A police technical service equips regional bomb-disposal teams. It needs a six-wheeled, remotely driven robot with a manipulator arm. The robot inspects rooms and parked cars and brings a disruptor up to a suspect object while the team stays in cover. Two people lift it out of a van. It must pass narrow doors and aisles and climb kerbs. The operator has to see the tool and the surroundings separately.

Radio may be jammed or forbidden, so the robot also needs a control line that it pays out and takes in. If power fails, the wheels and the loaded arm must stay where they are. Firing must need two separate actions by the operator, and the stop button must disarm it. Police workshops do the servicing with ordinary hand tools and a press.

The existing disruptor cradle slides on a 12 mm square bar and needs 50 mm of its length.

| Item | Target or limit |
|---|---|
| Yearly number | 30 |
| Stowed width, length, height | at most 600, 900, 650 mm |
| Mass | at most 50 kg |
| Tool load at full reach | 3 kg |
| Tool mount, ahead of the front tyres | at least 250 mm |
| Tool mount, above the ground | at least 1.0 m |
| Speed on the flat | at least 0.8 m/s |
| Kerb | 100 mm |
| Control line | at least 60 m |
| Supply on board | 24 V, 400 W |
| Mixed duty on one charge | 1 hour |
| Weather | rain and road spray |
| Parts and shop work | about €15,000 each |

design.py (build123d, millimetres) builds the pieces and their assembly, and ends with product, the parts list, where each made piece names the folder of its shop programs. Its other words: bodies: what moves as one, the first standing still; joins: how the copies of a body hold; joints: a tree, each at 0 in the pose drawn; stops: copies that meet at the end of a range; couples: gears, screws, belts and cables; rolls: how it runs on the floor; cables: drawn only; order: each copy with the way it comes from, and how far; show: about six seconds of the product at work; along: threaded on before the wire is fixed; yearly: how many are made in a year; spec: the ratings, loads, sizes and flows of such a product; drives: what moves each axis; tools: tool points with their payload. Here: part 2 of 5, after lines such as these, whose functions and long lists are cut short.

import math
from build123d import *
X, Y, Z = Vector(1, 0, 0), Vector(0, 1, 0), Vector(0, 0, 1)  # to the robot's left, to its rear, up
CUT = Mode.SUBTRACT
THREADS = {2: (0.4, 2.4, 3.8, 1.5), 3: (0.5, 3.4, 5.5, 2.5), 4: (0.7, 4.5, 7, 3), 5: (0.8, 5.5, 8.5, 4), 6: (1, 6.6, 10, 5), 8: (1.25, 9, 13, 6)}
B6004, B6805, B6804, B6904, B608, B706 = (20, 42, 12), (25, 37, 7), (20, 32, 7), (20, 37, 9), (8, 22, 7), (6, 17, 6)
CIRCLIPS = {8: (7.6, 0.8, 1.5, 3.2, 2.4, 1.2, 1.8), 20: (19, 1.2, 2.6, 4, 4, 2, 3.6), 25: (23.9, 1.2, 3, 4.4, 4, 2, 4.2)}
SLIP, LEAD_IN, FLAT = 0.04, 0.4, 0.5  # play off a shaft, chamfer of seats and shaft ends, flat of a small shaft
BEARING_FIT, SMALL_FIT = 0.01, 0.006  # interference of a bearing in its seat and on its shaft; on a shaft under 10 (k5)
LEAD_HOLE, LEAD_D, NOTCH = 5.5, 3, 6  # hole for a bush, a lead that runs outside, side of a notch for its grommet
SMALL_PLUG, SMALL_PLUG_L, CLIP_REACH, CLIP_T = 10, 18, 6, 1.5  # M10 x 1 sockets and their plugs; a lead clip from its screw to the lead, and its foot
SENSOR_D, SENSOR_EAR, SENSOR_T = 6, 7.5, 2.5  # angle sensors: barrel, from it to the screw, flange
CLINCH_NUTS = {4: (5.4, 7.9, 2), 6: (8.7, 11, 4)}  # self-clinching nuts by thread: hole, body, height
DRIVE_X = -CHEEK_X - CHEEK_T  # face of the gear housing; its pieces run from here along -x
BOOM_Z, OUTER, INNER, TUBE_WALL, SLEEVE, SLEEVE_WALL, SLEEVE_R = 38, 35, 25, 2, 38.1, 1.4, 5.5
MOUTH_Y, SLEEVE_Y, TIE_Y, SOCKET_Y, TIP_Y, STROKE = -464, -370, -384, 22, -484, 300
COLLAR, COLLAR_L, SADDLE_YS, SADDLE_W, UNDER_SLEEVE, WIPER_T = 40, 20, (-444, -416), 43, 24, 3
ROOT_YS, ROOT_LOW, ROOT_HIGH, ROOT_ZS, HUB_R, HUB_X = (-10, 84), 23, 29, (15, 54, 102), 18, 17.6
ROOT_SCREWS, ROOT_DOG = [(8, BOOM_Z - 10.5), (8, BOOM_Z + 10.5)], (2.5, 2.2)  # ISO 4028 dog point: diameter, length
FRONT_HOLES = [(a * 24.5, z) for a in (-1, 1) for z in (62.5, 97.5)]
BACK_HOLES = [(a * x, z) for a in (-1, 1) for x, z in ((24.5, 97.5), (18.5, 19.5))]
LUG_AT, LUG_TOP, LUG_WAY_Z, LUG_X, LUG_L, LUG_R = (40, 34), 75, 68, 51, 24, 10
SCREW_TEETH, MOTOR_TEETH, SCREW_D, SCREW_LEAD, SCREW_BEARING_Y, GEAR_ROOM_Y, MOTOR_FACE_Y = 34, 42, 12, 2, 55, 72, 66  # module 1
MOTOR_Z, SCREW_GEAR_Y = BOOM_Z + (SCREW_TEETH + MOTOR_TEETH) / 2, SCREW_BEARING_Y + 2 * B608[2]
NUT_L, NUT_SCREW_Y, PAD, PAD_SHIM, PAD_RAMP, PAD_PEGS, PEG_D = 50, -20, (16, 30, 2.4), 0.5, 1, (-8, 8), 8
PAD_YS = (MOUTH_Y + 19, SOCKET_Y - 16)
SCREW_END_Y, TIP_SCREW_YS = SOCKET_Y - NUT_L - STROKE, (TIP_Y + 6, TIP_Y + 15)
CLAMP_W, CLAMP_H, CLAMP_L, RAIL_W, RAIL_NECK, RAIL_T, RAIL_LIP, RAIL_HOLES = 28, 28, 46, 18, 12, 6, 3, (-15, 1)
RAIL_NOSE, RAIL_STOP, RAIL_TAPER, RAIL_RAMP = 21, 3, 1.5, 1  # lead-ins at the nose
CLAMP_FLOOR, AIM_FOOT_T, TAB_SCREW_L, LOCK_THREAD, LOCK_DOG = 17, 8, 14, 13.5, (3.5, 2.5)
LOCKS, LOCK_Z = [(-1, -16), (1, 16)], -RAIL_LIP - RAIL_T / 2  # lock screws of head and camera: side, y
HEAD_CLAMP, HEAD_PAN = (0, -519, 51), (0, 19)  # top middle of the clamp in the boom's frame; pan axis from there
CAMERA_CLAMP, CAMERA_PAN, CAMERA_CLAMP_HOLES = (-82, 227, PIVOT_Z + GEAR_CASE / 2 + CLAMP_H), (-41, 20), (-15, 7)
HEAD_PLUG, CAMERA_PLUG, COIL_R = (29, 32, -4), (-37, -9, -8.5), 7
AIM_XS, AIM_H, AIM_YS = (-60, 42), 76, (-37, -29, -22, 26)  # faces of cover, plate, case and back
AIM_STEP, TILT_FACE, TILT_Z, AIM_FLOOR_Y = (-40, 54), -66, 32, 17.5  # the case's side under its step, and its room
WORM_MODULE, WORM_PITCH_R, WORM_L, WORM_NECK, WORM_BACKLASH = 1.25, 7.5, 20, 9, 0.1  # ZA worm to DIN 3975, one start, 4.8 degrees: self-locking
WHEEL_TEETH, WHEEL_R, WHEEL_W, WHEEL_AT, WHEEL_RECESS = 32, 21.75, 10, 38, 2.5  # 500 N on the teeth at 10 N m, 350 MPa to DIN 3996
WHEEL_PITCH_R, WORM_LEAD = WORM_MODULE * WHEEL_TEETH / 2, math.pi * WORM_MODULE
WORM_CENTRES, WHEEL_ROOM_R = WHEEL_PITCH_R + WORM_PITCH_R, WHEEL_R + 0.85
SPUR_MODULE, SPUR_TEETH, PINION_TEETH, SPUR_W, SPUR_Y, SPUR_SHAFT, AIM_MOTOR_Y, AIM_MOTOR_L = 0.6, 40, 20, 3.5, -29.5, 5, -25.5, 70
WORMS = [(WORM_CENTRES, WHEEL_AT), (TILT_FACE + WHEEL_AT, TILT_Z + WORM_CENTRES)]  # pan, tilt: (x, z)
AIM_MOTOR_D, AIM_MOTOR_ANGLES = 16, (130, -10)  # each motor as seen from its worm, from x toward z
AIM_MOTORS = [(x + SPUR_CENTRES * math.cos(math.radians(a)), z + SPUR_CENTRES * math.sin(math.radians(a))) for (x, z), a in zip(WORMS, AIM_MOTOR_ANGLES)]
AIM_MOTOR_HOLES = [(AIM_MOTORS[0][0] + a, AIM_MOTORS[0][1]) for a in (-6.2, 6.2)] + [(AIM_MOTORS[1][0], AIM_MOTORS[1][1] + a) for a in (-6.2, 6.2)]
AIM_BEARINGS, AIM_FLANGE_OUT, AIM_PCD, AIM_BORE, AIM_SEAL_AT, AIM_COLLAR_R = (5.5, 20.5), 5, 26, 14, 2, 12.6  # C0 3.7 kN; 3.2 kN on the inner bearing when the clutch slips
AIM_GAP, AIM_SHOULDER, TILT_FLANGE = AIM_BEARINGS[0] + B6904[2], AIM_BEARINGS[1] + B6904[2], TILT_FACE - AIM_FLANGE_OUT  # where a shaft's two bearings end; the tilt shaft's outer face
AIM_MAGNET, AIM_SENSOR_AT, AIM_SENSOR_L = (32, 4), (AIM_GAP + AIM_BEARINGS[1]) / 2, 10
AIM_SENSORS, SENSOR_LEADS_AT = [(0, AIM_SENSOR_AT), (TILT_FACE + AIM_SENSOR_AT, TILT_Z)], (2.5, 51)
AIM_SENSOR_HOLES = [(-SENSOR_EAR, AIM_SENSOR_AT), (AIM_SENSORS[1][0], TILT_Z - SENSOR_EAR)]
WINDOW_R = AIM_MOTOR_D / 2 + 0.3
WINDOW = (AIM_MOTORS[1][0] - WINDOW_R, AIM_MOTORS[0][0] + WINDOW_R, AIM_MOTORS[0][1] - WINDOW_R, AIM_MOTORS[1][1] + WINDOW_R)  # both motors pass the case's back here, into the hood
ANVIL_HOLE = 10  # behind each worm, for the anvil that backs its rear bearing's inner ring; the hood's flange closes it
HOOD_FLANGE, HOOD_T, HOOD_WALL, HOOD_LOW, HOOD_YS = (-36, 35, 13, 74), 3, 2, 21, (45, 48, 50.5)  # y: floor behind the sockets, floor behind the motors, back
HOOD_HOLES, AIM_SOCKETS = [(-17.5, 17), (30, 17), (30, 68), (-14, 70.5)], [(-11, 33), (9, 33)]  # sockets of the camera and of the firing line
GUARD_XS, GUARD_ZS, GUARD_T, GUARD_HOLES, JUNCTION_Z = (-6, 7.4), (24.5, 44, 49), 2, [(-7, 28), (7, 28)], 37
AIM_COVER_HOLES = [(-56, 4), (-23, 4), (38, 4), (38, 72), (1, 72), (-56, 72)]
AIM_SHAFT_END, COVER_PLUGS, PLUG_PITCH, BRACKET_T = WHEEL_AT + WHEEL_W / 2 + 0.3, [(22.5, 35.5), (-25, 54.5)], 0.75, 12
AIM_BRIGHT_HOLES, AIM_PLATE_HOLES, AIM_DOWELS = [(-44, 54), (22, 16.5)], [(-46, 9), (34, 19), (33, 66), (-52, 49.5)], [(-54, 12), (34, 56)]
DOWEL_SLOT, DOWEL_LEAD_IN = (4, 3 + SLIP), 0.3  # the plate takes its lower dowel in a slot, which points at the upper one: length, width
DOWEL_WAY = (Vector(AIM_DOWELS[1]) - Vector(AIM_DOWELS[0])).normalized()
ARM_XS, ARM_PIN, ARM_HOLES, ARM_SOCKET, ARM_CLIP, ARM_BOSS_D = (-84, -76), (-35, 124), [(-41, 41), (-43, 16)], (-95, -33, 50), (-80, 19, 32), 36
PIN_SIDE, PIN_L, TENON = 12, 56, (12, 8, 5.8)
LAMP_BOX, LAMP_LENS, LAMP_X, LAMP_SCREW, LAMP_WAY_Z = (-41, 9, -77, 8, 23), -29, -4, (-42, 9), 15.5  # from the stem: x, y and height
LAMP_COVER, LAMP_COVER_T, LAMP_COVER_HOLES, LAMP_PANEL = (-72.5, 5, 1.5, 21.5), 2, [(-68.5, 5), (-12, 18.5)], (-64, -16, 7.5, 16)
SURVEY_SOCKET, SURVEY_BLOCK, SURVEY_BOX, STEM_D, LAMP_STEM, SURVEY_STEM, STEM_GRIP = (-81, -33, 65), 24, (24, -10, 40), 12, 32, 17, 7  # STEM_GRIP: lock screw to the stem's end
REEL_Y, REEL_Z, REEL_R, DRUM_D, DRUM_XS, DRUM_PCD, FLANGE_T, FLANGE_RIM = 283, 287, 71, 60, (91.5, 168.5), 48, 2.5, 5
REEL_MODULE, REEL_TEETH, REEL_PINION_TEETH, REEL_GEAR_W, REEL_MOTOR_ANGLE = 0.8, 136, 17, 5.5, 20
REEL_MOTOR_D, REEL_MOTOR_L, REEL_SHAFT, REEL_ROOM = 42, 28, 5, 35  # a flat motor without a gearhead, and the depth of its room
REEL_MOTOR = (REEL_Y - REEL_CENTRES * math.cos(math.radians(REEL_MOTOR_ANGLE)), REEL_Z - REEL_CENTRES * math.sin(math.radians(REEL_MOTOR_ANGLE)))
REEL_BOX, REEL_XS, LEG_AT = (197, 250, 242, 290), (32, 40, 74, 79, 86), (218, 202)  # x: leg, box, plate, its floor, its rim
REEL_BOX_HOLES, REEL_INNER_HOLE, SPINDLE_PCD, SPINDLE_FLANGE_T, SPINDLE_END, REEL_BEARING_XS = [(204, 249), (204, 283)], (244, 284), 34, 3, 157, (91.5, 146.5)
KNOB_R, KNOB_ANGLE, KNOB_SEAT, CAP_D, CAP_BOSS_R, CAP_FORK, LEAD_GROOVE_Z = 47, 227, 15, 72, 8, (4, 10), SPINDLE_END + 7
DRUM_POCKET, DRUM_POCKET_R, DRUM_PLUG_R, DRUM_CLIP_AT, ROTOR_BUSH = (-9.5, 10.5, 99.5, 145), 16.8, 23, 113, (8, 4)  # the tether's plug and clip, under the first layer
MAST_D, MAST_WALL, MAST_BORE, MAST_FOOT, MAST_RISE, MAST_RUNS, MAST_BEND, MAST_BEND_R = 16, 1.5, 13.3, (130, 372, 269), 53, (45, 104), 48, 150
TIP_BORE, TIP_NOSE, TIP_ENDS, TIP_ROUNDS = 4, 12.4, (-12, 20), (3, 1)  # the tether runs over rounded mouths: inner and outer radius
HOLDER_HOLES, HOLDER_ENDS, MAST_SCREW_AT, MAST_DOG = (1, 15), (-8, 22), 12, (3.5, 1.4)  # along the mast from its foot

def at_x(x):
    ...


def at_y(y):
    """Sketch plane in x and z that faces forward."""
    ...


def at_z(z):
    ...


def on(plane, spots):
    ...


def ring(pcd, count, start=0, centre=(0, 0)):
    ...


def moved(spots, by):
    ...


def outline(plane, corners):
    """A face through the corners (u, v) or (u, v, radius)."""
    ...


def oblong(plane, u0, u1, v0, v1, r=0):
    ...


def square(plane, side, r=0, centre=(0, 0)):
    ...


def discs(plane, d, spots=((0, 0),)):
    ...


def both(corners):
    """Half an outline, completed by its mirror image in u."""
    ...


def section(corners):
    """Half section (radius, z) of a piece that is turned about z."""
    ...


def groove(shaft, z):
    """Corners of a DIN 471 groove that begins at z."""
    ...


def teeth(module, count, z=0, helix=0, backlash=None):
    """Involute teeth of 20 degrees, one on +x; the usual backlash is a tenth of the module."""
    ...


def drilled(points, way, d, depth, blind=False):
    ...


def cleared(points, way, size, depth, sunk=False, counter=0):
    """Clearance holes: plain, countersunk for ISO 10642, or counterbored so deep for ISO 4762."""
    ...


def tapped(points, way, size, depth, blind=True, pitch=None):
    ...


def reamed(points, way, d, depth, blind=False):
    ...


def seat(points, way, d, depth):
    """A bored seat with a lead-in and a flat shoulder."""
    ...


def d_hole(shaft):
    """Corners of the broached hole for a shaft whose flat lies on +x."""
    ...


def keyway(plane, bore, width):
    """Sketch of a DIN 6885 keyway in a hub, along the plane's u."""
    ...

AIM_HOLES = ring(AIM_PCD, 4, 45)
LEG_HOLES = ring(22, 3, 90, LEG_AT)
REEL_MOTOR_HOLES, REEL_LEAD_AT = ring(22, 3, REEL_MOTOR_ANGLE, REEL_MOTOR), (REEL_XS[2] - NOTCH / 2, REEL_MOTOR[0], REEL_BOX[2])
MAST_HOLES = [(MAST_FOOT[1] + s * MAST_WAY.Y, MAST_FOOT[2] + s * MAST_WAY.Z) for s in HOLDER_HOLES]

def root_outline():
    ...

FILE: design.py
def make_boom_root():
    (front, back), (x, y) = ROOT_YS, LUG_AT
    with BuildPart() as part:
        extrude(outline(at_y(back), both([(ROOT_HIGH, ROOT_ZS[2]), (ROOT_HIGH, ROOT_ZS[1]), (ROOT_LOW, ROOT_ZS[1]), (ROOT_LOW, ROOT_ZS[0])])), back - front)
        extrude(outline(at_x(-HUB_X), [(-HUB_R, 19), (-HUB_R, -HUB_R, HUB_R), (HUB_R, -HUB_R, HUB_R), (HUB_R, ROOT_ZS[0], 5.2), (HUB_R + 6, ROOT_ZS[0]), (HUB_R + 6, 19)]), 2 * HUB_X)
        extrude(outline(at_y(y + LUG_L / 2), [(ROOT_HIGH, ROOT_ZS[1]), (LUG_X, ROOT_ZS[1]), (LUG_X, LUG_TOP, LUG_R), (ROOT_HIGH, LUG_TOP)]), LUG_L)  # round-shouldered lug for the socket
        extrude(square(at_y(SOCKET_Y), OUTER + 0.2, 4.1, (0, BOOM_Z)), SOCKET_Y - front, mode=CUT)  # finished 0.2 over the tube as measured
        extrude(oblong(at_y(MOTOR_FACE_Y), -21, 21, MOTOR_Z - 16, MOTOR_Z + 22, 9), MOTOR_FACE_Y - front, mode=CUT)
        for z, count in ((MOTOR_Z, MOTOR_TEETH), (BOOM_Z, SCREW_TEETH)):  # room for the gears
            extrude(discs(at_y(back), count + 4, [(0, z)]), back - GEAR_ROOM_Y, mode=CUT)
        drilled([(0, back, BOOM_Z)], -Y, 14, back - SOCKET_Y)
        seat([(0, GEAR_ROOM_Y, BOOM_Z)], -Y, B608[1] - BEARING_FIT, GEAR_ROOM_Y - SCREW_BEARING_Y)
        extrude(discs(at_y(SCREW_GEAR_Y), B608[1] + 0.8, [(0, BOOM_Z)]), -1.3, mode=CUT)  # snap ring groove
        seat([(0, GEAR_ROOM_Y, MOTOR_Z)], -Y, 14, GEAR_ROOM_Y - MOTOR_FACE_Y)
        cleared(on(at_y(GEAR_ROOM_Y), ring(22, 4, 45, (0, MOTOR_Z))), -Y, 3, GEAR_ROOM_Y - MOTOR_FACE_Y, sunk=True)
        seat([(-HUB_X, 0, 0)], X, 20, 2 * HUB_X)
        extrude(keyway(Plane((-HUB_X, 0, 0), x_dir=Z, z_dir=X), 20, 6), 2 * HUB_X, mode=CUT)
        for side in (1, -1):
            tapped(on(at_x(side * ROOT_LOW), ROOT_SCREWS), -X * side, 4, ROOT_LOW - OUTER / 2, False)
        tapped(on(at_y(front), FRONT_HOLES), Y, 3, 7)
        tapped(on(at_y(back), BACK_HOLES), -Y, 3, 7)
        tapped([(x, y, ROOT_ZS[1])], Z, 16, 10, pitch=1)
        drilled([(-ROOT_HIGH, y, LUG_WAY_Z)], X, 6, ROOT_HIGH + x, blind=True)  # the motor's leads; a plug closes the mouth
        tapped([(-ROOT_HIGH, y, LUG_WAY_Z)], X, 8, 10, False)
        drilled([(0, SCREW_BEARING_Y - 3, ROOT_ZS[0])], Z, 3, BOOM_Z - ROOT_ZS[0] - 6)  # drain ahead of the bearings
    return part.part


def make_root_front():
    with BuildPart() as part:
        extrude(oblong(at_y(0), -ROOT_HIGH, ROOT_HIGH, ROOT_ZS[1] + 3, ROOT_ZS[2], 1.5), 3)
        cleared(on(at_y(-3), FRONT_HOLES), Y, 3, 3, sunk=True)
    return part.part


def make_root_back():
    with BuildPart() as part:
        extrude(outline(at_y(0), root_outline()), -4)
        cleared(on(at_y(4), BACK_HOLES), -Y, 3, 4, sunk=True)
    return part.part


def tube_holes(side, y):
    """Holes for the pegs of four slide pads."""
    for way in (X, -X, Z, -Z):
        drilled([way * side / 2 + Y * (y + d) for d in PAD_PEGS], -way, PEG_D, TUBE_WALL)


def make_outer_boom():
    with BuildPart() as part:
        extrude(square(at_y(SOCKET_Y), OUTER, 4), SOCKET_Y - MOUTH_Y)
        extrude(square(at_y(SOCKET_Y), OUTER - 2 * TUBE_WALL, 4 - TUBE_WALL), SOCKET_Y - MOUTH_Y, mode=CUT)
        tube_holes(OUTER, PAD_YS[0])
        for side in (1, -1):
            drilled(on(at_x(side * OUTER / 2), moved(ROOT_SCREWS, (0, -BOOM_Z))), -X * side, ROOT_DOG[0] + 0.2, TUBE_WALL)
    return part.part


def make_mouth_sleeve():
    with BuildPart() as part:
        extrude(square(at_y(SLEEVE_Y), SLEEVE, SLEEVE_R), SLEEVE_Y - MOUTH_Y)
        extrude(square(at_y(SLEEVE_Y), SLEEVE - 2 * SLEEVE_WALL, SLEEVE_R - SLEEVE_WALL), SLEEVE_Y - MOUTH_Y, mode=CUT)
    return part.part


def make_sleeve_collar():
    """Band behind the sleeve, with a lug underneath."""
    with BuildPart() as part:
        extrude(outline(at_y(SLEEVE_Y), both([(COLLAR / 2, COLLAR / 2, SLEEVE_R), (COLLAR / 2, -UNDER_SLEEVE, 3)])), -COLLAR_L)
        extrude(square(at_y(SLEEVE_Y), OUTER + 0.3, 4.1), -COLLAR_L, mode=CUT)
    return part.part


def make_sleeve_saddle():
    """Lug under the sleeve's mouth."""
    front, back = SADDLE_YS
    with BuildPart() as part:
        extrude(outline(at_y(back), both([(SADDLE_W / 2, -8), (SADDLE_W / 2, -UNDER_SLEEVE, 4)])), back - front)
        extrude(square(at_y(back), SLEEVE + 0.2, SLEEVE_R + 0.1), back - front, mode=CUT)
    return part.part


def make_boom_wiper():
    """Oiled felt that closes the mouth round the inner boom."""
    with BuildPart() as part:
        extrude(square(at_z(0), OUTER - 2 * TUBE_WALL, 4 - TUBE_WALL), WIPER_T)
        extrude(square(at_z(0), INNER - 0.4, 2.8), WIPER_T, mode=CUT)
    return part.part


def make_inner_boom():
    with BuildPart() as part:
        extrude(square(at_y(SOCKET_Y), INNER, 3), SOCKET_Y - TIP_Y)
        extrude(square(at_y(SOCKET_Y), INNER - 2 * TUBE_WALL, 3 - TUBE_WALL), SOCKET_Y - TIP_Y, mode=CUT)
        tube_holes(INNER, PAD_YS[1])
        for side in (1, -1):
            cleared(on(at_x(side * INNER / 2), [(y, 0) for y in (NUT_SCREW_Y, *TIP_SCREW_YS)]), -X * side, 4, TUBE_WALL)
    return part.part


def pad_outline(z):
    return oblong(at_z(z), -PAD[0] / 2, PAD[0] / 2, -PAD[1] / 2, PAD[1] / 2, 2)


def make_slide_pad():
    """Its pegs are pressed into a tube's wall, and its ramps lead the other tube in."""
    with BuildPart() as part:
        extrude(pad_outline(-PAD_SHIM), -PAD[2])
        chamfer(part.edges().group_by(Axis.Z)[0], PAD_RAMP)
        extrude(discs(at_z(-PAD_SHIM), PEG_D + 0.1, [(0, d) for d in PAD_PEGS]), TUBE_WALL + 0.2)
    return part.part


def make_pad_shim():
    """Picked from 0.1 to 1 thick to suit the tubes as measured, for 0.1 of play a side."""
    with BuildPart() as part:
        extrude(pad_outline(0), -PAD_SHIM)
        extrude(discs(at_z(0), PEG_D + 0.3, [(0, d) for d in PAD_PEGS]), -PAD_SHIM, mode=CUT)
    return part.part


def make_boom_nut():
    """Tr12 x 2 to DIN 103."""
    side = INNER - 2 * TUBE_WALL - 0.2
    with BuildPart() as part:
        extrude(square(at_y(SOCKET_Y), side, 2), NUT_L)
        drilled([(0, SOCKET_Y - NUT_L, 0)], Y, SCREW_D + 1, NUT_L - 22, blind=True)
        tapped([(0, SOCKET_Y, 0)], -Y, SCREW_D, 22, False, SCREW_LEAD)
        tapped([(side / 2, NUT_SCREW_Y, 0)], -X, 4, side, False)
    return part.part


def make_screw_stop():
    """Steadies the lead screw's tip in the inner boom and ends the stroke."""
    with BuildPart() as part:
        revolve(section([(4.05, 0), (9.7, 0), (10.2, 0.5), (10.2, 5.5), (9.7, 6), (4.05, 6)]), Axis.Z)
    return part.part


def make_screw_gear():
    with BuildPart() as part:
        extrude(teeth(1, SCREW_TEETH, 5), 7)
        extrude(discs(at_z(0), 12), 5)
        reamed([(0, 0, 12)], -Z, B608[0], 12)
        extrude(keyway(at_z(0), B608[0], 2), 12, mode=CUT)
    return part.part


def pinion(module, count, width, shaft):
    """A spur gear that the flat of its shaft drives; retaining compound keeps it on."""
    with BuildPart() as part:
        extrude(teeth(module, count), width)
        extrude(outline(at_z(0), d_hole(shaft)), width, mode=CUT)
    return part.part


def make_motor_gear():
    return pinion(1, MOTOR_TEETH, 7, 6)


def clamp_slot(screw_side, screw_y):
    """The T-slot of a quick-release clamp, the recess under it and the tapped hole of its lock screw."""
    neck, wide, low = RAIL_NECK / 2 + 0.1, RAIL_W / 2 + 0.1, RAIL_LIP + RAIL_T + 0.1
    extrude(outline(at_y(CLAMP_L / 2), both([(neck, 0), (neck, 0.1 - RAIL_LIP), (wide, 0.1 - RAIL_LIP), (wide, -low), (neck, -low), (neck, -CLAMP_FLOOR)])), CLAMP_L, mode=CUT)
    tapped([(screw_side * CLAMP_W / 2, screw_y, LOCK_Z)], -X * screw_side, 5, CLAMP_W / 2 - wide, False)


def make_boom_tip():
    """Its origin is the top middle of the clamp."""
    side, z, neck = INNER - 2 * TUBE_WALL - 0.2, BOOM_Z - HEAD_CLAMP[2], TIP_Y - HEAD_CLAMP[1]
    with BuildPart() as part:
        extrude(oblong(at_z(0), -CLAMP_W / 2, CLAMP_W / 2, -CLAMP_L / 2, neck), -CLAMP_H)
        clamp_slot(*LOCKS[0])
        extrude(oblong(at_z(0), -RAIL_NECK / 2 - 0.1, RAIL_NECK / 2 + 0.1, 0, CLAMP_L / 2 + 8, RAIL_NECK / 2), -CLAMP_FLOOR, mode=CUT)
        extrude(discs(at_z(0.1 - RAIL_LIP), RAIL_W + 0.2, [(0, CLAMP_L / 2)]), -RAIL_T - 0.2, mode=CUT)  # run-out of the T-slot cutter
        extrude(square(at_y(neck), side, 2, (0, z)), -28)
        tapped(on(at_x(side / 2), [(y - HEAD_CLAMP[1], z) for y in TIP_SCREW_YS]), -X, 4, side, False)
    return part.part


def make_camera_clamp():
    with BuildPart() as part:
        extrude(oblong(at_z(0), -CLAMP_W / 2, CLAMP_W / 2, -CLAMP_L / 2, CLAMP_L / 2), -CLAMP_H)
        clamp_slot(*LOCKS[1])
        cleared(on(at_z(-CLAMP_FLOOR), [(0, y) for y in CAMERA_CLAMP_HOLES]), -Z, 4, CLAMP_H - CLAMP_FLOOR, counter=5)
    return part.part


def make_foot_rail():
    """Pushed home, its stop meets the clamp's front, and a lock screw's dog point finds its hole."""
    stop, low = -CLAMP_L / 2, -RAIL_LIP - RAIL_T
    plan = lambda width, nose: both([(width / 2 - RAIL_TAPER, nose), (width / 2, nose - RAIL_TAPER), (width / 2, stop - RAIL_STOP)])
    with BuildPart() as part:
        extrude(outline(at_z(0), plan(RAIL_NECK, RAIL_NOSE - 3)), -RAIL_LIP)
        extrude(outline(at_z(-RAIL_LIP), plan(RAIL_W, RAIL_NOSE)), -RAIL_T)
        extrude(oblong(at_z(low), -RAIL_W / 2, RAIL_W / 2, stop - RAIL_STOP, stop), -RAIL_STOP)
        for z, inward in ((-RAIL_LIP, -RAIL_RAMP), (low, RAIL_RAMP)):
            extrude(outline(at_x(-RAIL_W / 2), [(RAIL_NOSE - RAIL_RAMP, z), (RAIL_NOSE, z), (RAIL_NOSE, z + inward)]), RAIL_W, mode=CUT)
        cleared(on(at_z(low), [(0, y) for y in RAIL_HOLES]), Z, 4, RAIL_LIP + RAIL_T, sunk=True)
        for side, y in LOCKS:
            drilled([(side * RAIL_W / 2, y, LOCK_Z)], -X * side, LOCK_DOG[0] + 0.3, LOCK_DOG[1] + 0.4, blind=True)
    return part.part


def foot_holes(pan):
    cleared(on(at_z(0), moved(AIM_HOLES, pan)), Z, 4, AIM_FOOT_T, sunk=True)
    tapped(on(at_z(0), [(0, y) for y in RAIL_HOLES]), Z, 4, AIM_FOOT_T, False)


def make_head_foot():
    (x, y, z), left = HEAD_PLUG, CLAMP_W / 2 + 0.5
    with BuildPart() as part:
        extrude(outline(at_z(0), [(-18, -CLAMP_L / 2, 2), (42, -CLAMP_L / 2, 16), (42, y), (18, y), (18, y + 6, 4), (-18, y + 6, 4)]), AIM_FOOT_T)
        extrude(outline(at_z(0), [(left, -CLAMP_L / 2), (42, -CLAMP_L / 2, 16), (42, y), (left, y)]), -20)
        foot_holes(HEAD_PAN)
        tapped([(x, y, z)], -Y, 16, 15, pitch=1)
        drilled([(*HEAD_PAN, AIM_FOOT_T)], -Z, LEAD_HOLE, 5, blind=True)  # the leads' way from the socket to the pan shaft
        drilled([(-18, HEAD_PAN[1], AIM_FOOT_T / 2)], X, 4.2, 18 + x, blind=True)
        tapped([(-18, HEAD_PAN[1], AIM_FOOT_T / 2)], X, 5, 8)  # for the plug that closes it
    return part.part


def make_camera_foot():
    (x, y, z), (pan_x, pan_y), lug, rib, way_z = CAMERA_PLUG, CAMERA_PAN, 14, 3.7, -5.5
    with BuildPart() as part:
        extrude(outline(at_z(0), [(CLAMP_W / 2, -CLAMP_L / 2 + 2, 2), (CLAMP_W / 2, 38, 4), (-59, 38, 12), (-59, y), (-20, y, 5), (-20, -CLAMP_L / 2 + 2, 3)]), AIM_FOOT_T)
        extrude(oblong(at_z(0), x - 12, x + 12, y, y + lug), -20)
        extrude(outline(at_z(0), [(x - 12, y + lug), (x - 12, y), (x + 12, y), (x + 12, y + lug), (pan_x + rib, y + lug, 4.1), (pan_x + rib, pan_y + 5, 3), (pan_x - rib, pan_y + 5, 3),
                                  (pan_x - rib, y + lug, 4.1)]), way_z - 4)  # rib round the leads' way from the socket to the pan shaft
        foot_holes(CAMERA_PAN)
        tapped([(x, y, z)], Y, 16, 8.5, pitch=1)
        drilled([(pan_x, y, way_z)], Y, 4.5, pan_y - y, blind=True)
        drilled([(*CAMERA_PAN, AIM_FOOT_T)], -Z, LEAD_HOLE, AIM_FOOT_T - way_z + 1, blind=True)
    return part.part


# ---------------------------------------------------------------- aiming unit
def aim_bore(point, way):
    """Seat of an output shaft's seal, snap ring and two bearings."""
    drilled([point], way, B6904[1] - 4, AIM_SHOULDER + 2)
    seat([point], way, B6904[1] - BEARING_FIT, AIM_SHOULDER)
    extrude(discs(Plane(Vector(point) + way * AIM_BEARINGS[0], z_dir=way), B6904[1] + 0.8), -1.3, mode=CUT)


def wheel_rooms(y, reach):
    """Sketches of the pockets that the rims of the pan and the tilt wheel dip into, with room to lift a hub out of its bore."""
    low, high = WHEEL_AT - WHEEL_W / 2 - 1.5, WHEEL_AT + WHEEL_W / 2 + 2
    return [oblong(at_y(y), -reach, reach, low, high, 4.2), oblong(at_y(y), TILT_FACE + low, TILT_FACE + high, TILT_Z - reach, TILT_Z + reach, 4.2)]


def make_aim_case():
    left, right, front, back, wall, (step_x, step_z) = TILT_FACE, AIM_XS[1], AIM_YS[2], AIM_YS[3], AIM_SHOULDER + 1.5, AIM_STEP
    floor, low, boss = at_y(AIM_FLOOR_Y), TILT_Z - WHEEL_R - 3.25, TILT_FACE + WHEEL_AT + WHEEL_W / 2 + 2
    with BuildPart() as part:
        extrude(outline(at_y(back), [(left, 0, 4), (22, 0, 2), (22, 9, 5), (right, 9, 8), (right, AIM_H, 12), (step_x, AIM_H, 6), (step_x, step_z, 5), (left, step_z, 2)]), back - front)
        room = [(left + wall, low, 4.2), (boss, low, 4.2), (boss, wall, 2), (right - 3.5, wall, 4.2), (right - 3.5, 50, 4.2), (27, 50, 3), (27, AIM_H - 3.5, 4.2), (left + wall, AIM_H - 3.5, 4.2)]
        extrude([outline(floor, room), *discs(floor, B706[1] + 2, WORMS)], AIM_FLOOR_Y - front, mode=CUT)
        extrude(wheel_rooms(AIM_FLOOR_Y, 16.5), AIM_FLOOR_Y - WHEEL_ROOM_R, mode=CUT)
        extrude(discs(floor, 13, WORMS), -B706[2] - 0.5, mode=CUT)
        extrude(oblong(floor, *WINDOW, WINDOW_R), AIM_FLOOR_Y - back, mode=CUT)
        seat(on(floor, WORMS), Y, B706[1] - BEARING_FIT, B706[2])
        drilled(on(at_y(back), WORMS), -Y, ANVIL_HOLE, back - AIM_FLOOR_Y - B706[2])
        aim_bore((0, 0, 0), Z)
        aim_bore((left, 0, TILT_Z), X)
        drilled(on(at_y(front), AIM_SENSORS), Y, SENSOR_D + 0.5, -front - B6904[1] / 2 + 1)
        tapped(on(at_y(front), AIM_PLATE_HOLES), Y, 3, 6)
        tapped(on(at_y(back), GUARD_HOLES), -Y, 3, 5)
        tapped(on(at_y(back), HOOD_HOLES), -Y, 3, 6)
        reamed(on(at_y(front), AIM_DOWELS), Y, 3, 5, blind=True)
    return part.part


def make_aim_plate():
    front, back = AIM_YS[1:3]
    with BuildPart() as part:
        extrude(oblong(at_y(back), *AIM_XS, 0, AIM_H, 4), back - front)
        extrude(discs(at_y(back), AIM_MOTOR_D + 0.2, AIM_MOTORS), back - AIM_MOTOR_Y, mode=CUT)
        extrude(wheel_rooms(back, 7), back + WHEEL_ROOM_R, mode=CUT)
        drilled(on(at_y(back), WORMS), -Y, 12, back - front)
        seat(on(at_y(back), WORMS), -Y, B706[1] - BEARING_FIT, B706[2])  # bored to the depth that leaves the worm's pair of bearings no end float
        drilled(on(at_y(front), AIM_SENSORS), Y, SENSOR_D + 0.1, back - front)
        drilled(on(at_y(front), [SENSOR_LEADS_AT]), Y, 7, back - front)
        reamed(on(at_y(AIM_MOTOR_Y), AIM_MOTORS), -Y, 7, AIM_MOTOR_Y - front)
        reamed(on(at_y(back), AIM_DOWELS[1:]), -Y, 3, back - front)
        with BuildSketch(at_y(back)):
            with Locations(AIM_DOWELS[0]):
                SlotOverall(*DOWEL_SLOT, rotation=X.get_angle(DOWEL_WAY))
        extrude(amount=back - front, mode=CUT)
        chamfer(part.edges(Select.LAST).group_by(Axis.Y)[-1], DOWEL_LEAD_IN)
        cleared(on(at_y(front), AIM_MOTOR_HOLES), Y, 2, AIM_MOTOR_Y - front, sunk=True)
        cleared(on(at_y(front), AIM_PLATE_HOLES), Y, 3, back - front, sunk=True)
        tapped(on(at_y(front), AIM_COVER_HOLES + AIM_SENSOR_HOLES), Y, 3, back - front, False)
        tapped(on(at_y(front), AIM_BRIGHT_HOLES), Y, 5, back - front, False)
    return part.part


def make_aim_cover():
    front, back = AIM_YS[:2]
    with BuildPart() as part:
        extrude(oblong(at_y(back), *AIM_XS, 0, AIM_H, 4), back - front)
        extrude(discs(at_y(back), 26, WORMS), SPUR_W + 1, mode=CUT)  # room for the spur gears
        extrude(discs(at_y(back), 14.5, AIM_MOTORS), SPUR_W + 1, mode=CUT)
        wiring = [(-54, 19, 4.2), (-13, 19, 3), (-13, 11, 4.2), (7, 11, 4.2), (7, 56, 4.2), (-1.5, 56, 4.2), (-1.5, 38, 6), (-54, 38, 4.2)]
        extrude(outline(at_y(back), wiring), SPUR_W + 1, mode=CUT)  # room for the sensors and their leads, walled off from the gears
        cleared(on(at_y(front), AIM_COVER_HOLES), Y, 3, back - front, counter=3.2)
        cleared(on(at_y(front), AIM_BRIGHT_HOLES), Y, 5, back - front, sunk=True)
        tapped(on(at_y(front), COVER_PLUGS), Y, 14, back - front - SPUR_W - 1, False, PLUG_PITCH)
    return part.part


def make_motor_hood():
    """Covers the motors' encoders and the junction block on the case's back, and carries the sockets."""
    (left, right, _, top), (thick, floor, back), face, w = WINDOW, HOOD_YS, at_y(AIM_YS[3]), HOOD_WALL
    with BuildPart() as part:
        extrude(oblong(face, left - w, right + w, HOOD_LOW, top + w, WINDOW_R + w), AIM_YS[3] - back)
        chamfer(part.edges().group_by(Axis.Y)[-1], 1.5)
        extrude(oblong(face, *HOOD_FLANGE, 6), -HOOD_T)
        extrude(oblong(face, left, right, HOOD_LOW + w, top, WINDOW_R), AIM_YS[3] - thick, mode=CUT)
        extrude(oblong(face, *WINDOW, WINDOW_R), AIM_YS[3] - floor, mode=CUT)
        cleared(on(face, HOOD_HOLES), Y, 3, HOOD_T)
        tapped(on(at_y(back), AIM_SOCKETS), -Y, SMALL_PLUG, back - thick, False, 1)
    return part.part


def make_cover_plug():
    """Grease plug over a worm's spur gear, M14 x 0.75, with a cross slot."""
    with BuildPart() as part:
        revolve(section([(0, -3.5), (6.7, -3.5), (7, -3.2), (7, -0.3), (6.7, 0), (0, 0)]), Axis.Z)
        extrude(oblong(at_z(0), -5, 5, -1, 1, 1), -1.2, mode=CUT)
        extrude(oblong(at_z(0), -1, 1, -5, 5, 1), -1.2, mode=CUT)
    return part.part


def make_aim_shaft():
    """Hollow output shaft, whose flange carries the O-ring; z runs inward from the case's face."""
    c, out, r, gland, bore, end = 0.3, -AIM_FLANGE_OUT, (B6904[0] + BEARING_FIT) / 2, B6904[1] / 2 - 0.15, AIM_BORE / 2, AIM_SHAFT_END
    slim, clip, floor, (low, high) = (B6904[0] - SLIP / 2) / 2, WHEEL_AT + WHEEL_W / 2 - WHEEL_RECESS, B6904[1] / 2 - 1.3, (AIM_SEAL_AT - 1.05, AIM_SEAL_AT + 1.05)
    with BuildPart() as part:
        revolve(section([(bore + c, out), (gland - c, out), (gland, out + c), (gland, low), (floor, low), (floor, high), (gland, high), (gland, high + 0.75), (AIM_COLLAR_R, high + 0.75), (AIM_COLLAR_R, AIM_BEARINGS[0]),
                         (r, AIM_BEARINGS[0]), (r, AIM_SHOULDER), (slim, AIM_SHOULDER + c), *groove(2 * slim, clip), (slim, end - c), (slim - c, end), (bore + c, end), (bore, end - c), (bore, out + c)]), Axis.Z)
        tapped(on(at_z(out), AIM_HOLES), Z, 4, AIM_FLANGE_OUT + 0.5)
    return part.part


def make_bearing_spacer():
    h, r, bore = AIM_BEARINGS[1] - AIM_GAP, B6904[1] / 2 - 0.05, AIM_MAGNET[0] / 2 + 0.5
    with BuildPart() as part:
        revolve(section([(bore, 0), (r - 0.3, 0), (r, 0.3), (r, h - 0.3), (r - 0.3, h), (bore, h)]), Axis.Z)
    return part.part


def make_lead_guard():
    """Trough between the two motors, which keeps every lead off the wheels and worms; its tab on the case's back carries the junction block."""
    (left, right), (tab, low, rim), wall, back = GUARD_XS, GUARD_ZS, 1.5, AIM_YS[3] + GUARD_T
    with BuildPart() as part:
        trough = [(left, rim), (left, low), (right, low), (right, rim), (right - wall, rim), (right - wall, low + wall), (left + wall, low + wall), (left + wall, rim)]
        extrude(outline(at_y(back), trough), back - AIM_YS[2] - 0.5)
        extrude(oblong(at_y(back), -10.5, 10.5, tab, low + wall, 2), GUARD_T)
        extrude(discs(at_y(back), THREADS[3][1], GUARD_HOLES), GUARD_T, mode=CUT)
        extrude(discs(at_z(low), 8), wall, mode=CUT)
    return part.part


def worm_gap():
    """Root radius, and a function for half the gap's width at a given radius."""
    root, slope = WORM_PITCH_R - 1.25 * WORM_MODULE, math.tan(math.radians(20))
    return root, lambda r: WORM_LEAD / 4 + (r - WORM_PITCH_R) * slope


def make_worm():
    """z points forward from the middle of the thread."""
    c, tip, neck, r, back, front = 0.3, WORM_PITCH_R + WORM_MODULE, WORM_NECK / 2, (B706[0] + SMALL_FIT) / 2, -AIM_FLOOR_Y, -AIM_YS[2]
    end, stub, (root, half) = SPUR_W - SPUR_Y, SPUR_SHAFT / 2, worm_gap()
    with BuildPart() as part:
        revolve(section([(0, back - B706[2]), (r - c, back - B706[2]), (r, back - B706[2] + c), (r, back), (neck, back), (neck, -WORM_L / 2), (tip, -WORM_L / 2), (tip, WORM_L / 2), (neck, WORM_L / 2),
                         (neck, front), (r, front), (r, -SPUR_Y), (stub, -SPUR_Y), (stub, end - c), (stub - c, end), (0, end)]), Axis.Z)
        extrude(oblong(at_z(end), stub - FLAT, tip, -tip, tip), -SPUR_W, mode=CUT)
        gap = outline(Plane.XZ, [(root, -half(root)), (tip + 0.3, -half(tip + 0.3)), (tip + 0.3, half(tip + 0.3)), (root, half(root))])
        turn = Solid.sweep(gap, Wire([Edge.make_helix(WORM_LEAD, WORM_LEAD, WORM_PITCH_R)]), is_frenet=True)
        for k in range(-3, 3):
            add(turn.moved(Pos(0, 0, k * WORM_LEAD)), mode=CUT)
    return part.part


def make_worm_spur():
    return pinion(SPUR_MODULE, SPUR_TEETH, SPUR_W, SPUR_SHAFT)


def make_aim_pinion():
    return pinion(SPUR_MODULE, PINION_TEETH, SPUR_W, 3)


def tilt_holes(x):
    """Holes of a piece that is screwed to the tilt shaft's flange and closes its bore, from its far face at x."""
    cleared(on(at_x(x), moved(AIM_HOLES, (0, TILT_Z))), X, 4, TILT_FLANGE - x, counter=TILT_FLANGE - x - 8)


def tenon(plane, play=0):
    return oblong(plane, (play - TENON[0]) / 2, (TENON[0] - play) / 2, (play - TENON[1]) / 2, (TENON[1] - play) / 2, 2.05)


def make_tool_arm():
    (far, near), (y, z), back = ARM_XS, ARM_PIN, ARM_CLIP[1]
    with BuildPart() as part:
        extrude(outline(at_x(far), [(-49, 10, 3), (back, 10, 10), (back, 51, 10), (-8, 58, 10), (y + 14, z + 7, 8), (y - 12, z + 7, 8)]), near - far)
        extrude(discs(at_x(near), ARM_BOSS_D, [(0, TILT_Z)]), TILT_FLANGE - near)
        extrude(discs(at_x(near), 19, [(-30.5, 27)]), -2, mode=CUT)
        extrude(discs(at_x(near), 8, [(y, z - 14)]), -0.8, mode=CUT)
        extrude(tenon(Plane((far, y, z), x_dir=Y, z_dir=X)), TENON[2] + 0.2, mode=CUT)  # mortise for the tool pin
        drilled(on(at_x(near), [(-33, 68), (-30, 57)]), -X, 2.5, near - far)
        tilt_holes(far)
        cleared(on(at_x(near), ARM_HOLES), -X, 3, near - far, sunk=True)
        cleared([(near, y, z)], -X, 5, near - far)
        tapped([ARM_CLIP], -Y, 3, 5.5)
    return part.part

def make_tool_pin():
    """Square bar for the cradle of a recoilless disruptor. Its tenon takes the torque; the thumb screw only draws it home."""
    with BuildPart() as part:
        extrude(square(at_z(0), PIN_SIDE), PIN_L)
        chamfer(part.edges().group_by(Axis.Z)[-1], 1)
        extrude(tenon(at_z(0), SLIP), -TENON[2])
        tapped([(0, 0, -TENON[2])], Z, 5, 13.5)
        drilled([(0, PIN_SIDE / 2, PIN_L / 2)], -Y, 5, 3, blind=True)  # underneath, for the cradle's lock screw
    return part.part


def make_lamp_clamp():
    x, y, top = ARM_SOCKET
    with BuildPart() as part:
        extrude(oblong(at_z(10), x - 11, ARM_XS[0], y - 15, y + 14), top - 10)
        reamed([ARM_SOCKET], -Z, STEM_D, LAMP_STEM + 1, blind=True)
        tapped([(x, y - 15, top - LAMP_STEM + STEM_GRIP)], Y, 5, 15, False)
        tapped(on(at_x(ARM_XS[0]), ARM_HOLES), -X, 3, 5)
    return part.part


def camera_bore(x, front, z):
    drilled([(x, front, z)], Y, 19.1, 42, blind=True)


def make_lamp_housing():
    """Holds the tool camera and its lamp; the origin is the root of its stem."""
    x0, x1, front, back, h = LAMP_BOX
    seam = x1 - LAMP_COVER_T
    with BuildPart() as part:
        extrude(oblong(at_z(0), x0, x1, front, back, 2), h)
        extrude(discs(at_z(0), STEM_D - SLIP), -LAMP_STEM)
        extrude(oblong(at_y(front), LAMP_X - 10.5, LAMP_X + 10.5, 4.5, h - 4.5, 2.5), -4, mode=CUT)
        extrude(oblong(at_x(x1), *LAMP_COVER, 3.2), -LAMP_COVER_T, mode=CUT)
        extrude(oblong(at_x(seam), -30, -15, 7, 19, 4.2), LAMP_LENS - seam, mode=CUT)  # room where the leads of lamp and camera meet
        camera_bore(LAMP_LENS, front, h / 2)
        drilled([(LAMP_X, front + 4, LAMP_WAY_Z)], Y, 5, 47)  # the lamp's leads
        tapped([(LAMP_LENS, back, LAMP_WAY_Z)], -Y, SMALL_PLUG, 7, pitch=1)
        drilled([(LAMP_LENS, back, LAMP_WAY_Z)], -Y, 6, back - front - 42)
        tapped([(seam, *LAMP_SCREW)], -X, 6, seam - LAMP_LENS - 7, False)
        tapped(on(at_x(seam), LAMP_COVER_HOLES), -X, 2, 5)
    return part.part


def make_lamp_cover():
    """Let into the housing's side, with a sunk panel."""
    (y0, y1, z0, z1), t, play = LAMP_COVER, LAMP_COVER_T, 0.2
    with BuildPart() as part:
        extrude(oblong(at_x(0), y0 + play, y1 - play, z0 + play, z1 - play, 3.2), -t)
        extrude(oblong(at_x(0), *LAMP_PANEL, 2.1), -0.6, mode=CUT)
        cleared([(0, *LAMP_SCREW)], -X, 6, t)
        cleared(on(at_x(0), LAMP_COVER_HOLES), -X, 2, t, sunk=True)
    return part.part


def make_survey_bracket():
    (x, y, top), flange = SURVEY_SOCKET, TILT_FLANGE
    with BuildPart() as part:
        extrude(outline(at_x(flange), [(y - 14, top), (y - 14, top - SURVEY_BLOCK), (-18, top - SURVEY_BLOCK, 5), (-18, TILT_Z - 18, 17), (18, TILT_Z - 18, 17), (18, TILT_Z + 18, 17), (y + 12, TILT_Z + 20, 5), (y + 12, top)]), -BRACKET_T)
        extrude(oblong(at_x(flange), y - 14, y + 12, top - SURVEY_BLOCK, top), 2 * (x - flange))
        seat([SURVEY_SOCKET], -Z, STEM_D, SURVEY_STEM + 0.5)
        cleared([(x, y, top - SURVEY_BLOCK)], Z, 5, SURVEY_BLOCK - SURVEY_STEM)  # a thumb screw draws the camera down on its seat
        tilt_holes(flange - BRACKET_T)
    return part.part


def make_survey_housing():
    side, front, back = SURVEY_BOX
    with BuildPart() as part:
        extrude(outline(at_y(back), both([(side / 2, side, 5), (side / 2, 0)])), back - front)
        extrude(discs(at_z(0), STEM_D - SLIP), -SURVEY_STEM)
        camera_bore(0, front, side / 2)
        drilled([(0, back, side / 2)], -Y, LEAD_HOLE, back - front - 42)
        tapped([(0, 0, -SURVEY_STEM)], Z, 5, 9)
    return part.part


# ---------------------------------------------------------------- reel and mast
def make_reel_leg():
    (back, face, end, _, _), (y, z) = REEL_XS, LEG_AT
    with BuildPart() as part:
        extrude(oblong(at_x(back), *REEL_BOX, 7), end - back)
        extrude(outline(at_x(back), [(REEL_BOX[0], REEL_BOX[2] + 10), (REEL_BOX[0], z - 21, 21), (y + 21, z - 21, 21), (y + 21, REEL_BOX[2], 4), (y + 25, REEL_BOX[2]), (y + 21, REEL_BOX[2] + 10)]), face - back)
        extrude(discs(at_x(back), 42, [LEG_AT]), -DRIVE_X - back)
        extrude(discs(at_x(end), REEL_MOTOR_D + 1.5, [REEL_MOTOR]), -REEL_ROOM, mode=CUT)
        extrude(oblong(at_x(end), REEL_MOTOR[0] - NOTCH / 2, REEL_MOTOR[0] + NOTCH / 2, REEL_BOX[2], REEL_MOTOR[1]), -NOTCH, mode=CUT)  # open notch, which slides over the motor's lead and its grommet
        cleared(on(at_x(face), LEG_HOLES), -X, 5, face + DRIVE_X, sunk=True)
        cleared(on(at_x(back), REEL_BOX_HOLES), X, 4, end - back, counter=5)
        tapped([(end, *REEL_INNER_HOLE)], -X, 4, 8.5)
    return part.part


def make_reel_plate():
    """Gear case and carrier of the spindle, with a tail for the mast."""
    (_, _, back, floor, rim), (y0, _, z0, z1), axis = REEL_XS, REEL_BOX, (REEL_Y, REEL_Z)
    tail = [(MAST_HOLES[0][0] - 4, MAST_HOLES[0][1] - 14, 8), (MAST_HOLES[1][0] + 16, MAST_HOLES[1][1] + 8, 8)]
    with BuildPart() as part:
        extrude(outline(at_x(back), [(y0, z0, 7), (REEL_Y - 47, z0, 30), (REEL_Y, REEL_Z - 62.5, 50), *tail, (REEL_Y + 59.5, REEL_Z + 14, 10), (REEL_Y + 34.5, REEL_Z + 58.5, 40), (REEL_Y - 34, REEL_Z + 58.5, 40),
                                     (y0 + 20, z1, 12), (y0, z1, 7)]), rim - back)
        extrude(discs(at_x(rim), REEL_MODULE * (REEL_TEETH + 4), [axis]), floor - rim, mode=CUT)
        with BuildSketch(at_x(floor)):
            with Locations(REEL_MOTOR):
                RectangleRounded(20, 29, 4.2, rotation=REEL_MOTOR_ANGLE)
        extrude(amount=rim - floor, mode=CUT)
        seat([(floor, *axis)], -X, 23, floor - back)
        seat([(floor, *REEL_MOTOR)], -X, 12, floor - back)
        cleared(on(at_x(floor), REEL_MOTOR_HOLES), -X, 3, floor - back, sunk=True)
        tapped(on(at_x(floor), ring(SPINDLE_PCD, 3, 90, axis)), -X, 4, floor - back, False)
        tapped(on(at_x(back), REEL_BOX_HOLES), X, 4, 9.2)
        cleared([(floor, *REEL_INNER_HOLE)], -X, 4, floor - back, sunk=True)
        cleared(on(at_x(back), MAST_HOLES), X, 5, rim - back)
    return part.part


def make_reel_spindle():
    """z is the product's x."""
    c, back, r, clip, bore = LEAD_IN, REEL_XS[2], (B6804[0] + BEARING_FIT) / 2, REEL_BEARING_XS[1] + B6804[2], 6.3
    start = back - SPINDLE_FLANGE_T
    with BuildPart() as part:
        revolve(section([(bore, start), (22 - c, start), (22, start + c), (22, back), (11.5 - SLIP / 2, back), (11.5 - SLIP / 2, REEL_BEARING_XS[0] - c), (11.5 - c, REEL_BEARING_XS[0]), (r, REEL_BEARING_XS[0]),
                         *groove(2 * r, clip), (r, SPINDLE_END - c), (r - c, SPINDLE_END), (bore, SPINDLE_END)]), Axis.Z)
        cleared(on(at_z(start), ring(SPINDLE_PCD, 3, 90)), Z, 4, SPINDLE_FLANGE_T)
    return part.part


def make_reel_drum():
    (start, end), r, c, pilot = DRUM_XS, (B6804[1] - BEARING_FIT) / 2, LEAD_IN, 19 - SLIP / 2
    with BuildPart() as part:
        revolve(section([(r + c, start), (DRUM_D / 2, start), (DRUM_D / 2, end), (pilot, end), (pilot, end + FLANGE_T - 0.2), (r + c, end + FLANGE_T - 0.2), (r, end + FLANGE_T - 0.2 - c),
                         (r, REEL_BEARING_XS[1]), (r - 2, REEL_BEARING_XS[1]), (r - 2, start + B6804[2]), (r, start + B6804[2]), (r, start + c)]), Axis.Z)
        tapped(on(at_z(start), ring(DRUM_PCD, 3, 50)), Z, 4, 10)
        tapped(on(at_z(end), ring(DRUM_PCD, 3, 50)), -Z, 4, 9)
        extrude(oblong(at_x(DRUM_POCKET_R), *DRUM_POCKET, 3.1), DRUM_D / 2, mode=CUT)
        tapped([(DRUM_POCKET_R, CLIP_REACH, DRUM_CLIP_AT)], -X, 3, 5, False)
        tapped([(DRUM_PLUG_R, 0, end)], -Z, SMALL_PLUG, end - DRUM_POCKET[3], False, 1)
        extrude(oblong(at_z(LEAD_GROOVE_Z), 10, DRUM_PLUG_R, -4, 4, 3.1), 10, mode=CUT)  # groove for the slip ring's leads, which the cap covers
    return part.part


def reel_flange(knob):
    with BuildPart() as part:
        extrude(discs(at_z(0), 2 * REEL_R), FLANGE_RIM)
        extrude(discs(at_z(FLANGE_T), 2 * (REEL_R - FLANGE_RIM)), FLANGE_RIM, mode=CUT)
        seat([(0, 0, FLANGE_T)], -Z, 38, FLANGE_T)
        cleared(on(at_z(FLANGE_T), ring(DRUM_PCD, 3, 50)), -Z, 4, FLANGE_T)
        if knob:
            extrude(discs(at_z(0), 16, ring(2 * KNOB_R, 1, KNOB_ANGLE)), FLANGE_RIM)
            tapped(on(at_z(FLANGE_RIM), ring(2 * KNOB_R, 1, KNOB_ANGLE)), -Z, 5, FLANGE_RIM, False)
    return part.part


def make_inner_flange():
    return reel_flange(False)


def make_outer_flange():
    return reel_flange(True)


def make_reel_cap():
    """Its boss turns the slip ring's rotor by a rubber bush, and is forked, so that it draws off the rotor and its leads."""
    face = DRUM_XS[1] + FLANGE_T
    end = SPINDLE_END + 1 - face
    with BuildPart() as part:
        revolve(section([(0, end), (CAP_BOSS_R - LEAD_IN, end), (CAP_BOSS_R, end + LEAD_IN), (CAP_BOSS_R, 0), (CAP_D / 2, 0), (CAP_D / 2, 2.5), (CAP_D / 2 - 1, 3.5), (0, 3.5)]), Axis.Z)
        drilled([(0, 0, end)], Z, ROTOR_BUSH[0], CAP_FORK[1], blind=True)
        extrude(oblong(at_z(end), 0, CAP_BOSS_R + 1, -CAP_FORK[0] / 2, CAP_FORK[0] / 2), CAP_FORK[1], mode=CUT)
        cleared(on(at_z(3.5), ring(DRUM_PCD, 3, 50)), -Z, 4, 3.5, sunk=True)
    return part.part


def make_reel_gear():
    h = DRUM_XS[0] - FLANGE_T - REEL_XS[3] - 1
    with BuildPart() as part:
        extrude(teeth(REEL_MODULE, REEL_TEETH), REEL_GEAR_W)
        extrude(discs(at_z(REEL_GEAR_W), DRUM_D), h - REEL_GEAR_W)
        drilled([(0, 0, h)], -Z, 25, h)
        cleared(on(at_z(0), ring(DRUM_PCD, 3, 50)), Z, 4, h, sunk=True)
    return part.part


def make_reel_pinion():
    return pinion(REEL_MODULE, REEL_PINION_TEETH, REEL_GEAR_W, REEL_SHAFT)


def make_reel_knob():
    with BuildPart() as part:
        revolve(section([(2.75, 0), (8.5, 0), (8.5, 21.5), (7.5, 22.5), (4.5, 22.5), (4.5, KNOB_SEAT), (2.75, KNOB_SEAT)]), Axis.Z)
    return part.part


def make_mast_holder():
    """z runs up the mast from its foot; the tether enters through a plastic bush."""
    x, (low, high) = REEL_XS[4] - MAST_FOOT[0], HOLDER_ENDS
    with BuildPart() as part:
        extrude(outline(at_z(low), [(x, -7), (-22, -7, 6), (-12, -12, 6), (12, -12, 11), (12, 13.5, 8), (-12, 13.5, 6), (-22, 7, 6), (x, 7)]), high - low)
        seat([(0, 0, low)], Z, 14, -low)
        seat([(0, 0, high)], -Z, MAST_D + 0.1, high)
        tapped([(x, 0, s) for s in HOLDER_HOLES], X, 5, 9)
        tapped([(0, 13.5, MAST_SCREW_AT)], -Y, 5, 13.5, False)
    return part.part


def mast_line():
    """The mast's centre line from its foot: a run, a bend and a run."""
    start, turn = Z * MAST_RUNS[0], math.radians(MAST_BEND)
    arc = lambda a: start + Vector(0, MAST_BEND_R * (math.cos(a) - 1), MAST_BEND_R * math.sin(a))
    way = Vector(0, -math.sin(turn), math.cos(turn))
    return start, arc(turn / 2), arc(turn), arc(turn) + way * MAST_RUNS[1], way


def make_mast():
    start, middle, end, top, way = mast_line()
    with BuildPart() as part:
        with BuildLine():
            Line((0, 0, 0), start)
            ThreePointArc(start, middle, end)
            Line(end, top)
        with BuildSketch():
            Circle(MAST_D / 2)
            Circle(MAST_D / 2 - MAST_WALL, mode=CUT)
        sweep()
        reamed([top], -way, MAST_BORE, 13)
        drilled([(0, MAST_D / 2, MAST_SCREW_AT)], -Y, MAST_DOG[0] + 0.2, MAST_WALL + 1)  # for its set screw's dog point
    return part.part


def make_mast_tip():
    """Guides the tether, and stays on it: it pulls out of the mast, whose bore passes the tether's plug. Its shank is knurled."""
    r, bore, nose, (low, high), (mouth, edge) = MAST_BORE / 2 + 0.04, TIP_BORE / 2, TIP_NOSE / 2, TIP_ENDS, TIP_ROUNDS
    with BuildPart() as part:
        revolve(section([(bore, low), (r - 0.5, low), (r, low + 1), (r, 0), (MAST_D / 2 - 0.5, 0), (MAST_D / 2 - 0.5, 8), (nose, high - 1.5), (nose, high), (bore, high)]), Axis.Z)
        fillet(part.edges().filter_by(GeomType.CIRCLE).group_by(SortBy.RADIUS)[0], mouth)
        fillet(part.edges().filter_by(GeomType.CIRCLE).group_by(Axis.Z)[-1].sort_by(SortBy.RADIUS)[-1], edge)
    return part.part


# ---------------------------------------------------------------- standard parts
def hexagon(plane, flats):
    return outline(plane, ring(flats / math.cos(math.pi / 6), 6))


def screw(d, length, head, top, key):
    with BuildPart() as part:
        revolve(outline(Plane.XZ, [(0, -length), (0.4 * d, -length), (d / 2, 0.1 * d - length), *head, (0, top)]), Axis.Z)
        extrude(hexagon(at_z(top), key), -0.45 * d, mode=CUT)
    return part.part


def make_cap_screw(d, length):
    r = THREADS[d][2] / 2
    return screw(d, length, [(d / 2, 0), (r, 0), (r, 0.9 * d), (r - 0.1 * d, d)], d, THREADS[d][3])


def make_sunk_screw(d, length):
    return screw(d, length, [(d / 2, -0.62 * d), (1.12 * d, 0)], 0, 0.62 * d)


def make_button_screw(d, length):
    return screw(d, length, [(d / 2, 0), (0.95 * d, 0), (0.95 * d, 0.12 * d), (0.75 * d, 0.38 * d), (0.4 * d, 0.55 * d)], 0.55 * d, 0.62 * d)


def make_set_screw(d, length):
    return screw(d, length, [(d / 2, 0)], 0, d / 2)


def make_dog_screw(d, length, dog):
    with BuildPart() as part:
        revolve(outline(Plane.XZ, [(0, -length), (dog[0] / 2, -length), (dog[0] / 2, dog[1] - length), (d / 2, dog[1] - length), (d / 2, 0), (0, 0)]), Axis.Z)
        extrude(hexagon(at_z(0), d / 2), -0.45 * d, mode=CUT)
    return part.part


def make_hex_bolt(d, length, flats, head):
    with BuildPart() as part:
        extrude(hexagon(at_z(0), flats), head)
        extrude(discs(at_z(0), d), -length)
    return part.part


def make_eye_screw():
    with BuildPart() as part:
        extrude(discs(at_z(0), 8), -20)
        extrude(hexagon(at_z(0), 17), 9)
        extrude(discs(at_z(9), 10), 16)
        extrude(outline(at_y(2.5), both([(14, 49, 13), (14, 22, 12)])), 5)
        extrude(discs(at_y(2.5), 9, [(0, 36)]), 5, mode=CUT)
    return part.part


def make_tab_screw(thread, dog=None, tab=18):
    with BuildPart() as part:
        extrude(discs(at_z(0), 5), -thread)
        if dog:
            extrude(discs(at_z(-thread), dog[0]), -dog[1])
        extrude(discs(at_z(0), 10), 3)
        extrude(oblong(at_y(1.5), -tab / 2, tab / 2, 2, tab, 3), 3)
        extrude(discs(at_y(1.5), 6, [(0, tab / 2 + 2)]), 3, mode=CUT)
    return part.part


def make_rivet(grip):
    with BuildPart() as part:
        half = [(0, 1.8), (1.7, 1.3), (2.6, 0), (1.5, 0)]
        revolve(outline(Plane.XZ, half + [(r, -grip - z) for r, z in half[::-1]]), Axis.Z)
    return part.part


def make_clinch_nut(size):
    r, (shank, body, height) = size / 2, CLINCH_NUTS[size]
    with BuildPart() as part:
        revolve(outline(Plane.XZ, [(r, -0.9), (shank / 2, -0.9), (shank / 2, 0), (body / 2, 0), (body / 2, height), (r, height)]), Axis.Z)
    return part.part


def make_sleeve(bore, outside, length):
    """Dowels, washers and plain bushes."""
    with BuildPart() as part:
        extrude(discs(at_z(0), outside), length)
        if bore:
            extrude(discs(at_z(0), bore), length, mode=CUT)
    return part.part


def bearing_ring(bore, outside, width):
    r, out, c = bore / 2, outside / 2, 0.3
    with BuildPart() as part:
        revolve(outline(Plane.XZ, [(r + c, 0), (out - c, 0), (out, c), (out, width - c), (out - c, width), (r + c, width), (r, width - c), (r, c)]), Axis.Z)
    return part.part


def make_inner_ring(size):
    """Balls, cage and seals are left out."""
    return bearing_ring(size[0], size[0] + 0.32 * (size[1] - size[0]), size[2])


def make_outer_ring(size):
    return bearing_ring(size[0] + 0.32 * (size[1] - size[0]) + 0.4, size[1], size[2])


def make_circlip(shaft):
    floor, t, width, lug, wide, eye, gap = CIRCLIPS[shaft]
    inner, across = floor / 2, (gap + wide) / 2
    down = math.sqrt((inner + lug - eye) ** 2 - across**2)
    with BuildPart() as part:
        with BuildSketch() as flat:
            with Locations((0, 0.2 * width)):
                Circle(inner + 0.8 * width)
            with Locations((-across, -0.6 * inner), (across, -0.6 * inner)):
                Rectangle(wide, inner + lug, align=(Align.CENTER, Align.MAX))
            Circle(inner + lug, mode=Mode.INTERSECT)
            Circle(inner, mode=CUT)
            Rectangle(gap, inner + 2 * lug, align=(Align.CENTER, Align.MAX), mode=CUT)
            fillet(flat.vertices(), 0.15 * width)
            with Locations((-across, -down), (across, -down)):
                Circle(eye / 2, mode=CUT)
        extrude(amount=t)
    return part.part


def make_snap_ring(bore):
    with BuildPart() as part:
        extrude(discs(at_z(0), bore + 0.8), 1.2)
        extrude(discs(at_z(0), bore - 2.6), 1.2, mode=CUT)
        extrude(oblong(at_z(0), -bore, 0, -2, 2), 1.2, mode=CUT)
    return part.part


def make_key(width, length):
    with BuildPart() as part:
        with BuildSketch():
            SlotOverall(length, width)
        extrude(amount=width)
        chamfer(part.edges().filter_by(Axis.Z, reverse=True), 0.3 if width > 4 else 0.2)
    return part.part


def make_o_ring():
    with BuildPart() as part:
        Torus(B6904[1] / 2 - 0.75, 0.75)
    return part.part
